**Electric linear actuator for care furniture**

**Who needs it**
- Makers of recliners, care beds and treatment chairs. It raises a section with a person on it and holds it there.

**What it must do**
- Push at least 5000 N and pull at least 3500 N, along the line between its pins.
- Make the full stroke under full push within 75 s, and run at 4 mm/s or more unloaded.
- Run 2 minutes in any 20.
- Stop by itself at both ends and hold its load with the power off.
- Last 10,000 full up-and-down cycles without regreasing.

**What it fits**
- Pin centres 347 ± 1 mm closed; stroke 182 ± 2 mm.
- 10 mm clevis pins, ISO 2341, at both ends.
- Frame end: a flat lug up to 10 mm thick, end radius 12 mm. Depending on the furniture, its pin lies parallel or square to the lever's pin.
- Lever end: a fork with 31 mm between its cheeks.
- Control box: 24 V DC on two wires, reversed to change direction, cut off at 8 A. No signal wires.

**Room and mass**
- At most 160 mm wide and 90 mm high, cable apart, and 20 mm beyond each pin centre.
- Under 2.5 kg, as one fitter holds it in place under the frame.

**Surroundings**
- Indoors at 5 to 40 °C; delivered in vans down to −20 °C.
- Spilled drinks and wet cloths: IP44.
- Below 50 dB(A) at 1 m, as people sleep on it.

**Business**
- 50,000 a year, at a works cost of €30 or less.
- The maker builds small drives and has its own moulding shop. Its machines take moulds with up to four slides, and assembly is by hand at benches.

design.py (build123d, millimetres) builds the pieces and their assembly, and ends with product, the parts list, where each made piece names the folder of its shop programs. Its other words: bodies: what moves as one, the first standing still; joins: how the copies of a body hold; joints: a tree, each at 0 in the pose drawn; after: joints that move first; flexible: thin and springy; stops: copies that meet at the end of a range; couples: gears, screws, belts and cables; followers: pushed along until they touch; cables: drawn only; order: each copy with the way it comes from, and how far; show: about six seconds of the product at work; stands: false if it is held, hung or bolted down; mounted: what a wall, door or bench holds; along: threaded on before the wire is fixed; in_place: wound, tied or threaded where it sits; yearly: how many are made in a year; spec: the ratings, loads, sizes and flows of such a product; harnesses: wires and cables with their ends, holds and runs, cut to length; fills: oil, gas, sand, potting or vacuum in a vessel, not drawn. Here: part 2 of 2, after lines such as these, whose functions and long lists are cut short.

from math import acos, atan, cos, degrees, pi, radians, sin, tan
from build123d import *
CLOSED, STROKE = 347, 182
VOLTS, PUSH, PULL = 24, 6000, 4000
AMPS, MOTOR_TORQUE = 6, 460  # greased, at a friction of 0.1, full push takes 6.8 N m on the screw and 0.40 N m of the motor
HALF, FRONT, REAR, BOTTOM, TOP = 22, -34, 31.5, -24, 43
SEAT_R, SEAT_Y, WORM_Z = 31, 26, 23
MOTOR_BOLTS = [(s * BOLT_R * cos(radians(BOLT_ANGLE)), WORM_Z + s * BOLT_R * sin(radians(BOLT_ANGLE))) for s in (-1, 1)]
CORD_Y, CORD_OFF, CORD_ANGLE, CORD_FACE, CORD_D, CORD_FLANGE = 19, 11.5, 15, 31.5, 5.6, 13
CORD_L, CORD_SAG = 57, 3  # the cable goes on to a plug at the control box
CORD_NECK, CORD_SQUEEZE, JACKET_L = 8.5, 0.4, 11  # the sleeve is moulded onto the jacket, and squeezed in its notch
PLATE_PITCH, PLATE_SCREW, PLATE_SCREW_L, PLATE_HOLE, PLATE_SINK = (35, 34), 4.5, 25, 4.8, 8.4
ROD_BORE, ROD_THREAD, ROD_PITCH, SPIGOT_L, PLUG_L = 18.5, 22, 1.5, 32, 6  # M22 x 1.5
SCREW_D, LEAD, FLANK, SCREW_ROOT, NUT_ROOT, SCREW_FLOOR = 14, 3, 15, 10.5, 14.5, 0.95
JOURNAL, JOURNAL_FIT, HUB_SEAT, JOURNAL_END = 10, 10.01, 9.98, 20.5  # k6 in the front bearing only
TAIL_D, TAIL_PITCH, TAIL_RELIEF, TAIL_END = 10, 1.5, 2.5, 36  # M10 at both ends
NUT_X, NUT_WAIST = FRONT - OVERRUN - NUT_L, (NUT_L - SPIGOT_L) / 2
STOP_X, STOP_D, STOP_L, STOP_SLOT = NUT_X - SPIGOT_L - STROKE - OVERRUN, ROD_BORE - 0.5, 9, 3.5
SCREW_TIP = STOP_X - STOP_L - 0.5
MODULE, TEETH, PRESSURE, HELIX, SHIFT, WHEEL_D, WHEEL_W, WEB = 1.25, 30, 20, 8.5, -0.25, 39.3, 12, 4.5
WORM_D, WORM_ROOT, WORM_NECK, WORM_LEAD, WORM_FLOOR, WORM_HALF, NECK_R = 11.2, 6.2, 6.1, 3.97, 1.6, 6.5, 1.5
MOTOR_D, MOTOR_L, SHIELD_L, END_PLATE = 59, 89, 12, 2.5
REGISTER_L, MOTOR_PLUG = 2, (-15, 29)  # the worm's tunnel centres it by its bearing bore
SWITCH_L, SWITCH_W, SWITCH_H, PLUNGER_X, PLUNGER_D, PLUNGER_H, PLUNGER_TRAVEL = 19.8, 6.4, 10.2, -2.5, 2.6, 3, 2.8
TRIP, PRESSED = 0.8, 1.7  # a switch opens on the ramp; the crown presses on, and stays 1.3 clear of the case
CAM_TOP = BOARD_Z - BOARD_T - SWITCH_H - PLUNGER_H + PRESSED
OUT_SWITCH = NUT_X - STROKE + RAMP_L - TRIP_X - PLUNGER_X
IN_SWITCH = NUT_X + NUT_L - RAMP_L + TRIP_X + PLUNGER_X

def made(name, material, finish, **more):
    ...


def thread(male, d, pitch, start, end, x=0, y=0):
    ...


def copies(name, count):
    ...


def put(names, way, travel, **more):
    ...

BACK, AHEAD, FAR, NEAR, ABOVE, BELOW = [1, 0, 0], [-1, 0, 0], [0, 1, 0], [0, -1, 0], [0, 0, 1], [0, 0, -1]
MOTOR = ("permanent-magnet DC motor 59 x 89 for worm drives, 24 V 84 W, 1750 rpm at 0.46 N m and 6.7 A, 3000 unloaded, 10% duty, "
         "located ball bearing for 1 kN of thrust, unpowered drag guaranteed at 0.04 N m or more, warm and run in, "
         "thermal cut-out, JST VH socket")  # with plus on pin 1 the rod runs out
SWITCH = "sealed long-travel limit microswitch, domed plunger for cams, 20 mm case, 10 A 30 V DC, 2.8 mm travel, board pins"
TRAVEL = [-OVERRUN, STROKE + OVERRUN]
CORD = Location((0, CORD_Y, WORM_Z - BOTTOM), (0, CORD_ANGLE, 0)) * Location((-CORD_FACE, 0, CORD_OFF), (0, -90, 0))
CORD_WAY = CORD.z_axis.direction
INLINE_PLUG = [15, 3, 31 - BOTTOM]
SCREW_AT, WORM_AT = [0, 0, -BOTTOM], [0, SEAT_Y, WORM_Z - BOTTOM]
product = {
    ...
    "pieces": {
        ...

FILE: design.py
        **made("Saddle bush", "sintered bronze", "#6b5340 bronze"),
        **made("Lead screw", "steel C45", "steel", threads=[thread(True, TAIL_D, TAIL_PITCH, SCREW_TIP, STOP_X - TAIL_RELIEF),
                                                            thread(True, TAIL_D, TAIL_PITCH, TAIL_END, JOURNAL_END + TAIL_RELIEF)]),
        **made("Stop collar", "sintered steel", "steel", threads=[thread(False, TAIL_D, TAIL_PITCH, -STOP_L, 0)]),
        **made("Wheel hub", "sintered steel", "steel"),
        **made("Worm wheel", "PA6-GF30", "white plastic"),
        **made("Worm", "steel C45", "steel"),
        **made("Strain relief", "TPU", "black rubber"),
        **made("Switch board", "FR4", "green plastic"),
        "Motor": {"bought": MOTOR, "material": "steel", "finish": "black paint", "grams": 850,
                  "threads": [thread(False, 4, 0.7, REGISTER_L, REGISTER_L - SHIELD_L, x, z - WORM_Z) for x, z in MOTOR_BOLTS]},
        "Motor shaft": {"bought": MOTOR, "material": "steel", "finish": "steel", "grams": 11},
        "Limit switch": {"bought": SWITCH, "material": "pbt", "finish": "black plastic", "grams": 1.4},
        "Switch plunger": {"bought": SWITCH, "material": "pbt", "finish": "red plastic", "grams": 0.02},
        "Front bearing inner": {"bought": "BEARING 6300"},
        "Front bearing outer": {"bought": "BEARING 6300"},
        "Rear bearing inner": {"bought": "BEARING 6203"},
        "Rear bearing outer": {"bought": "BEARING 6203"},
        "Wiper ring": {"bought": "ORING 24x1", "material": "rubber NBR"},
        "Key": {"bought": "parallel key DIN6885 A 3 x 3 x 25, steel C45", "material": "steel C45", "finish": "bright steel", "grams": 1.7},
        # picked for thickness, so that the rear plate clamps clevis and bearings without end play
        "Support washer": {"bought": "shim ring 10 x 16 x 1, steel, DIN 988", "material": "steel", "finish": "steel", "grams": 1},
        "Tail washer": {"bought": "ISO7089 M10"},
        "Lock nut": {"bought": "ISO7040 M10"},
        "Worm pin": {"bought": "slotted spring pin ISO 8752 2.5 x 12, heavy duty, 4.38 kN", "material": "spring steel",
                     "finish": "oiled spring steel", "grams": 0.3, "flexible": True},
        "Tip bush": {"bought": "sintered bronze bush 5 x 8 x 6", "material": "sintered bronze", "finish": "bronze", "grams": 1.2},
        "Tie wire": {"bought": "PVC-covered tie wire 1.4 mm", "material": "PVC", "finish": "black plastic", "grams": 0.5, "flexible": True},
        "Collar bolt": {"bought": "ISO4762 M4x16", "finish": "blackened steel"},  # with a locking patch
        "Collar nut": {"bought": "ISO4032 M4", "finish": "blackened steel"},
        "Tube screw": {"bought": "TAPPING 2.9x6.5", "finish": "blackened steel"},
        "Cover screw": {"bought": "pan-head tapping screw 3.5 x 6.5, blunt end (form F)", "material": "steel", "finish": "blackened steel",
                        "grams": 0.9, "threads": [thread(True, 3.5, -1.3, 0, -6.5)]},  # the motor's screws hold the cover too
        "Cap screw": {"bought": "TAPPING 2.2x9.5", "finish": "blackened steel"},
        "Motor screw": {"bought": "ISO4762 M4x50", "finish": "blackened steel"},  # with a locking patch
        "Plate screw": {"bought": "countersunk thread-forming screw for plastics 4.5 x 25, blunt end", "material": "steel",
                        "finish": "zinc steel", "grams": 2.6, "threads": [thread(True, PLATE_SCREW, -1.64, -2, -PLATE_SCREW_L)]},
    },
    "bodies": {
        "frame": ["Housing-1"],
        "worm": ["Motor shaft-1", "Worm-1", "Worm pin-1"],
        "spindle": ["Lead screw-1", "Wheel hub-1", "Worm wheel-1", "Key-1", "Front bearing inner-1", "Rear bearing inner-1",
                    "Support washer-1", "Tail washer-1", "Lock nut-1", "Stop collar-1"],
        "rod": ["Drive nut-1", "Push rod-1", "Rod plug-1", "Eye sleeve-1", *copies("Saddle bush", 2), "Tie wire-1"],
        "out plunger": ["Switch plunger-1"],
        "in plunger": ["Switch plunger-2"],
    },
    "joins": [
        ["Guide tube-1", "Housing-1", "clamp"],  # the bolts pull the ears onto the channel; drawn as moulded
        ["Tip bush-1", "Housing-1", "press"], ["Worm wheel-1", "Wheel hub-1", "overmould"],
        ["Worm pin-1", "Worm-1", "press"], ["Worm pin-1", "Motor shaft-1", "press"],
        ["Push rod-1", "Drive nut-1", "crimp"],  # screwed home to the flange, then dented into the flutes, clear of their floors
        ["Stop collar-1", "Lead screw-1", "glue"],  # screwed on with high-strength thread locker
        ["Rod plug-1", "Push rod-1", "snap"], ["Eye sleeve-1", "Push rod-1", "press"], ["Tie wire-1", "Eye sleeve-1", "tie"],
        *[["Tie wire-1", bush, "tie"] for bush in copies("Saddle bush", 2)],
        *[[case, "Switch board-1", "solder"] for case in copies("Limit switch", 2)],
    ],
    "joints": [
        {"name": "motor", "type": "hinge", "on": "frame", "moves": "worm", "at": WORM_AT, "axis": FAR,
         "range": [s / LEAD * TEETH * 360 for s in TRAVEL]},
        {"name": "screw", "type": "hinge", "on": "frame", "moves": "spindle", "at": SCREW_AT, "axis": BACK},
        {"name": "stroke", "type": "slide", "on": "frame", "moves": "rod", "at": [NUT_X, 0, -BOTTOM], "axis": AHEAD, "range": TRAVEL},
        {"name": "out limit", "type": "slide", "on": "frame", "moves": "out plunger", "at": [OUT_SWITCH + PLUNGER_X, 0, CAM_TOP - BOTTOM],
         "axis": ABOVE, "range": [0, PLUNGER_TRAVEL]},
        {"name": "in limit", "type": "slide", "on": "frame", "moves": "in plunger", "at": [IN_SWITCH - PLUNGER_X, 0, CAM_TOP - BOTTOM],
         "axis": ABOVE, "range": [-TRIP, PLUNGER_TRAVEL - TRIP]},
    ],
    # The switches end the stroke; if one fails, these faces stall the motor
    "stops": [{"joint": "stroke", "at": TRAVEL[0], "between": ["Drive nut-1", "Housing-1"]},
              {"joint": "stroke", "at": TRAVEL[1], "between": ["Drive nut-1", "Stop collar-1"]}],
    "couples": [{"follows": "screw", "drive": "motor", "ratio": 1 / TEETH, "between": ["Worm wheel-1", "Worm-1"]},
                {"follows": "stroke", "drive": "screw", "ratio": LEAD / 360, "between": ["Drive nut-1", "Lead screw-1"]}],
    "followers": [{"joint": "out limit", "between": ["Switch plunger-1", "Drive nut-1"], "toward": -1},
                  {"joint": "in limit", "between": ["Switch plunger-2", "Drive nut-1"], "toward": -1}],
    "order": [
        {"put": ["Housing-1"]},
        put(["Tip bush-1"], FAR, 45),
        {"group": "wheel", "steps": [{"put": ["Wheel hub-1"]}, put(["Worm wheel-1"], BACK, 20)]},  # moulded round the hub
        {"group": "spindle", "steps": [
            {"put": ["Lead screw-1"]},
            put(["Front bearing inner-1", "Front bearing outer-1"], BACK, 60),
            put(["Support washer-1"], BACK, 50),
            put(["Key-1"], ABOVE, 20),
            put(["@wheel"], BACK, 50),
            put(["Rear bearing inner-1", "Rear bearing outer-1"], BACK, 30),
            put(["Tail washer-1"], BACK, 20),
            put(["Lock nut-1"], BACK, 20)]},
        put(["@spindle"], BACK, 325),
        put(["Clevis-1"], BACK, 20),
        put(["Rear plate-1"], BACK, 45),
        put(copies("Plate screw", 4), BACK, 30),
        {"group": "board", "steps": [
            {"put": ["Switch board-1"]},
            put(["Limit switch-1", "Switch plunger-1"], BELOW, 10),
            put(["Limit switch-2", "Switch plunger-2"], BELOW, 10)]},
        {"group": "tube", "steps": [{"put": ["Guide tube-1"]}, put(["@board"], BACK, 235)]},
        put(["@tube"], AHEAD, 260),
        put(copies("Collar nut", 2), NEAR, 10),
        put(copies("Collar bolt", 2), FAR, 20),
        put(["Tube screw-1"], NEAR, 15),
        put(["Strain relief-1"], FAR, 15),
        {"group": "motor", "steps": [{"put": ["Motor-1", "Motor shaft-1"]}, put(["Worm-1"], NEAR, 12), put(["Worm pin-1"], BACK, 15)]},
        put(["@motor"], FAR, 40, lead=WORM_LEAD, at=WORM_AT),
        put(["Side cover-1"], NEAR, 10),
        put(["Cover screw-1", *copies("Motor screw", 2)], NEAR, 60),
        {"group": "ram", "steps": [{"put": ["Drive nut-1"]}, put(["Push rod-1"], AHEAD, 36, lead=ROD_PITCH, at=SCREW_AT)]},
        put(["@ram"], AHEAD, 250, aside={name: [0, 0, PLUNGER_TRAVEL - sunk] for name, sunk in zip(copies("Switch plunger", 2), (0, TRIP))}),
        put(["Stop collar-1"], AHEAD, 40),  # through the rod's open end, on a tube key
        {"group": "cap", "steps": [{"put": ["Tube cap-1"]}, put(["Wiper ring-1"], AHEAD, 5)]},
        put(["@cap"], AHEAD, 60),
        put(copies("Cap screw", 3), AHEAD, 12),
        put(["Rod plug-1"], AHEAD, 10),
        put(["Eye sleeve-1"], NEAR, 35),
        put(["Saddle bush-1"], NEAR, 15),
        put(["Saddle bush-2"], FAR, 15),
        {"put": ["Tie wire-1"], "in_place": "tied"},
    ],
    # Both pigtails are soldered to the board on the bench and pass the front wall with bare contacts; their plug housings go on
    # at the open motor seat
    "harnesses": [
        {"name": "Supply pigtail", "after": "Limit switch-2",
         "ends": {"board": {"board": "Switch board-1", "ref": "J1", "out": ABOVE},
                  "plug": {"by": "Mini-Fit 2", "at": INLINE_PLUG, "out": NEAR, "row": BACK, "mates": "Supply cable.plug",
                           "after": "Strain relief-1", "fitted_in_place": True}},
         "runs": [["board", 65, [-14, -14, 56], [4, -18, 56], "plug"]],
         "wires": [["LINE_A", "plug.1", "board.1", "AWG20 silicone brown", AMPS], ["LINE_B", "plug.2", "board.2", "AWG20 silicone blue", AMPS]]},
        {"name": "Motor leads", "after": "Limit switch-2",
         "ends": {"board": {"board": "Switch board-1", "ref": "J2", "out": ABOVE},
                  "motor": {"on": "Motor-1", "by": "JST VH 2", "at": [MOTOR_PLUG[0], SEAT_Y - REGISTER_L, MOTOR_PLUG[1] - BOTTOM],
                            "out": NEAR, "row": BACK, "fitted_in_place": True}},
         "runs": [["motor", 70, [-8, 9, 59], [4, 2, 60], [-3, -8, 60], "board"]],
         "wires": [["MOTOR_A", "motor.1", "board.1", "AWG20 silicone red", AMPS], ["MOTOR_B", "motor.2", "board.2", "AWG20 silicone black", AMPS]]},
        {"name": "Supply cable", "after": "Strain relief-1",
         "ends": {"supply": {"by": "open", "at": CORD.position + CORD_WAY * (CORD_L + 0.7) - (0, 0, CORD_SAG), "out": -CORD_WAY},
                  "jacket": {"by": "strip", "at": CORD.position - CORD_WAY * JACKET_L, "along": -CORD_WAY},
                  "plug": {"by": "Mini-Fit 2", "at": INLINE_PLUG, "out": FAR, "row": AHEAD, "mates": "Supply pigtail.plug"}},
         "holds": {"relief": {"by": "Strain relief-1", "at": CORD.position, "along": -CORD_WAY}},
         "runs": [["supply", CORD_L, "relief", JACKET_L, "jacket", 42, "plug"]],
         "cables": [{"kind": "2x0.75 PVC cable", "d": CORD_D, "from": "supply", "to": "jacket",
                     "cores": [["LINE_A", "1", "1", "brown", AMPS], ["LINE_B", "2", "2", "blue", AMPS]]}],
         "wires": [["LINE_A", "jacket.1", "plug.1", "0.75 mm2 brown", AMPS], ["LINE_B", "jacket.2", "plug.2", "0.75 mm2 blue", AMPS]]},
    ],
    # Greased for life: the worm's tunnel and the wheel's room are packed, and so is the rod's bore round the screw
    "fills": [{"in": "Housing-1", "of": "PTFE lithium grease", "litres": 0.006}, {"in": "Push rod-1", "of": "PTFE lithium grease", "litres": 0.008}],
    # IP44 rests on the wiper ring, sealed switches and lapped joints; the control box has the fuse and cuts off at 8 A
    "spec": {"volts": VOLTS, "watts": round(VOLTS * AMPS), "ip": 44, "size": [377, 140, 78],
             "mates": [["Clevis-1", "clevis pin 10"], ["Eye sleeve-1", "clevis pin 10"]],
             "work": [{"drive": "motor", "by": "motor", "out": "stroke", "travel": STROKE, "newtons": PUSH, "rated": MOTOR_TORQUE}],
             "loads": [{"on": "Eye sleeve-1", "newtons": PUSH, "way": BACK}, {"on": "Eye sleeve-1", "newtons": PULL, "way": AHEAD}]},
    "show": [{"move": {"motor": STROKE / LEAD * TEETH * 360}, "seconds": 3}, {"move": {"motor": 0}, "seconds": 3}],
    "stands": False,
    "mounted": ["Clevis-1"],  # it swings on its pin, and the driven lever carries the eye
}
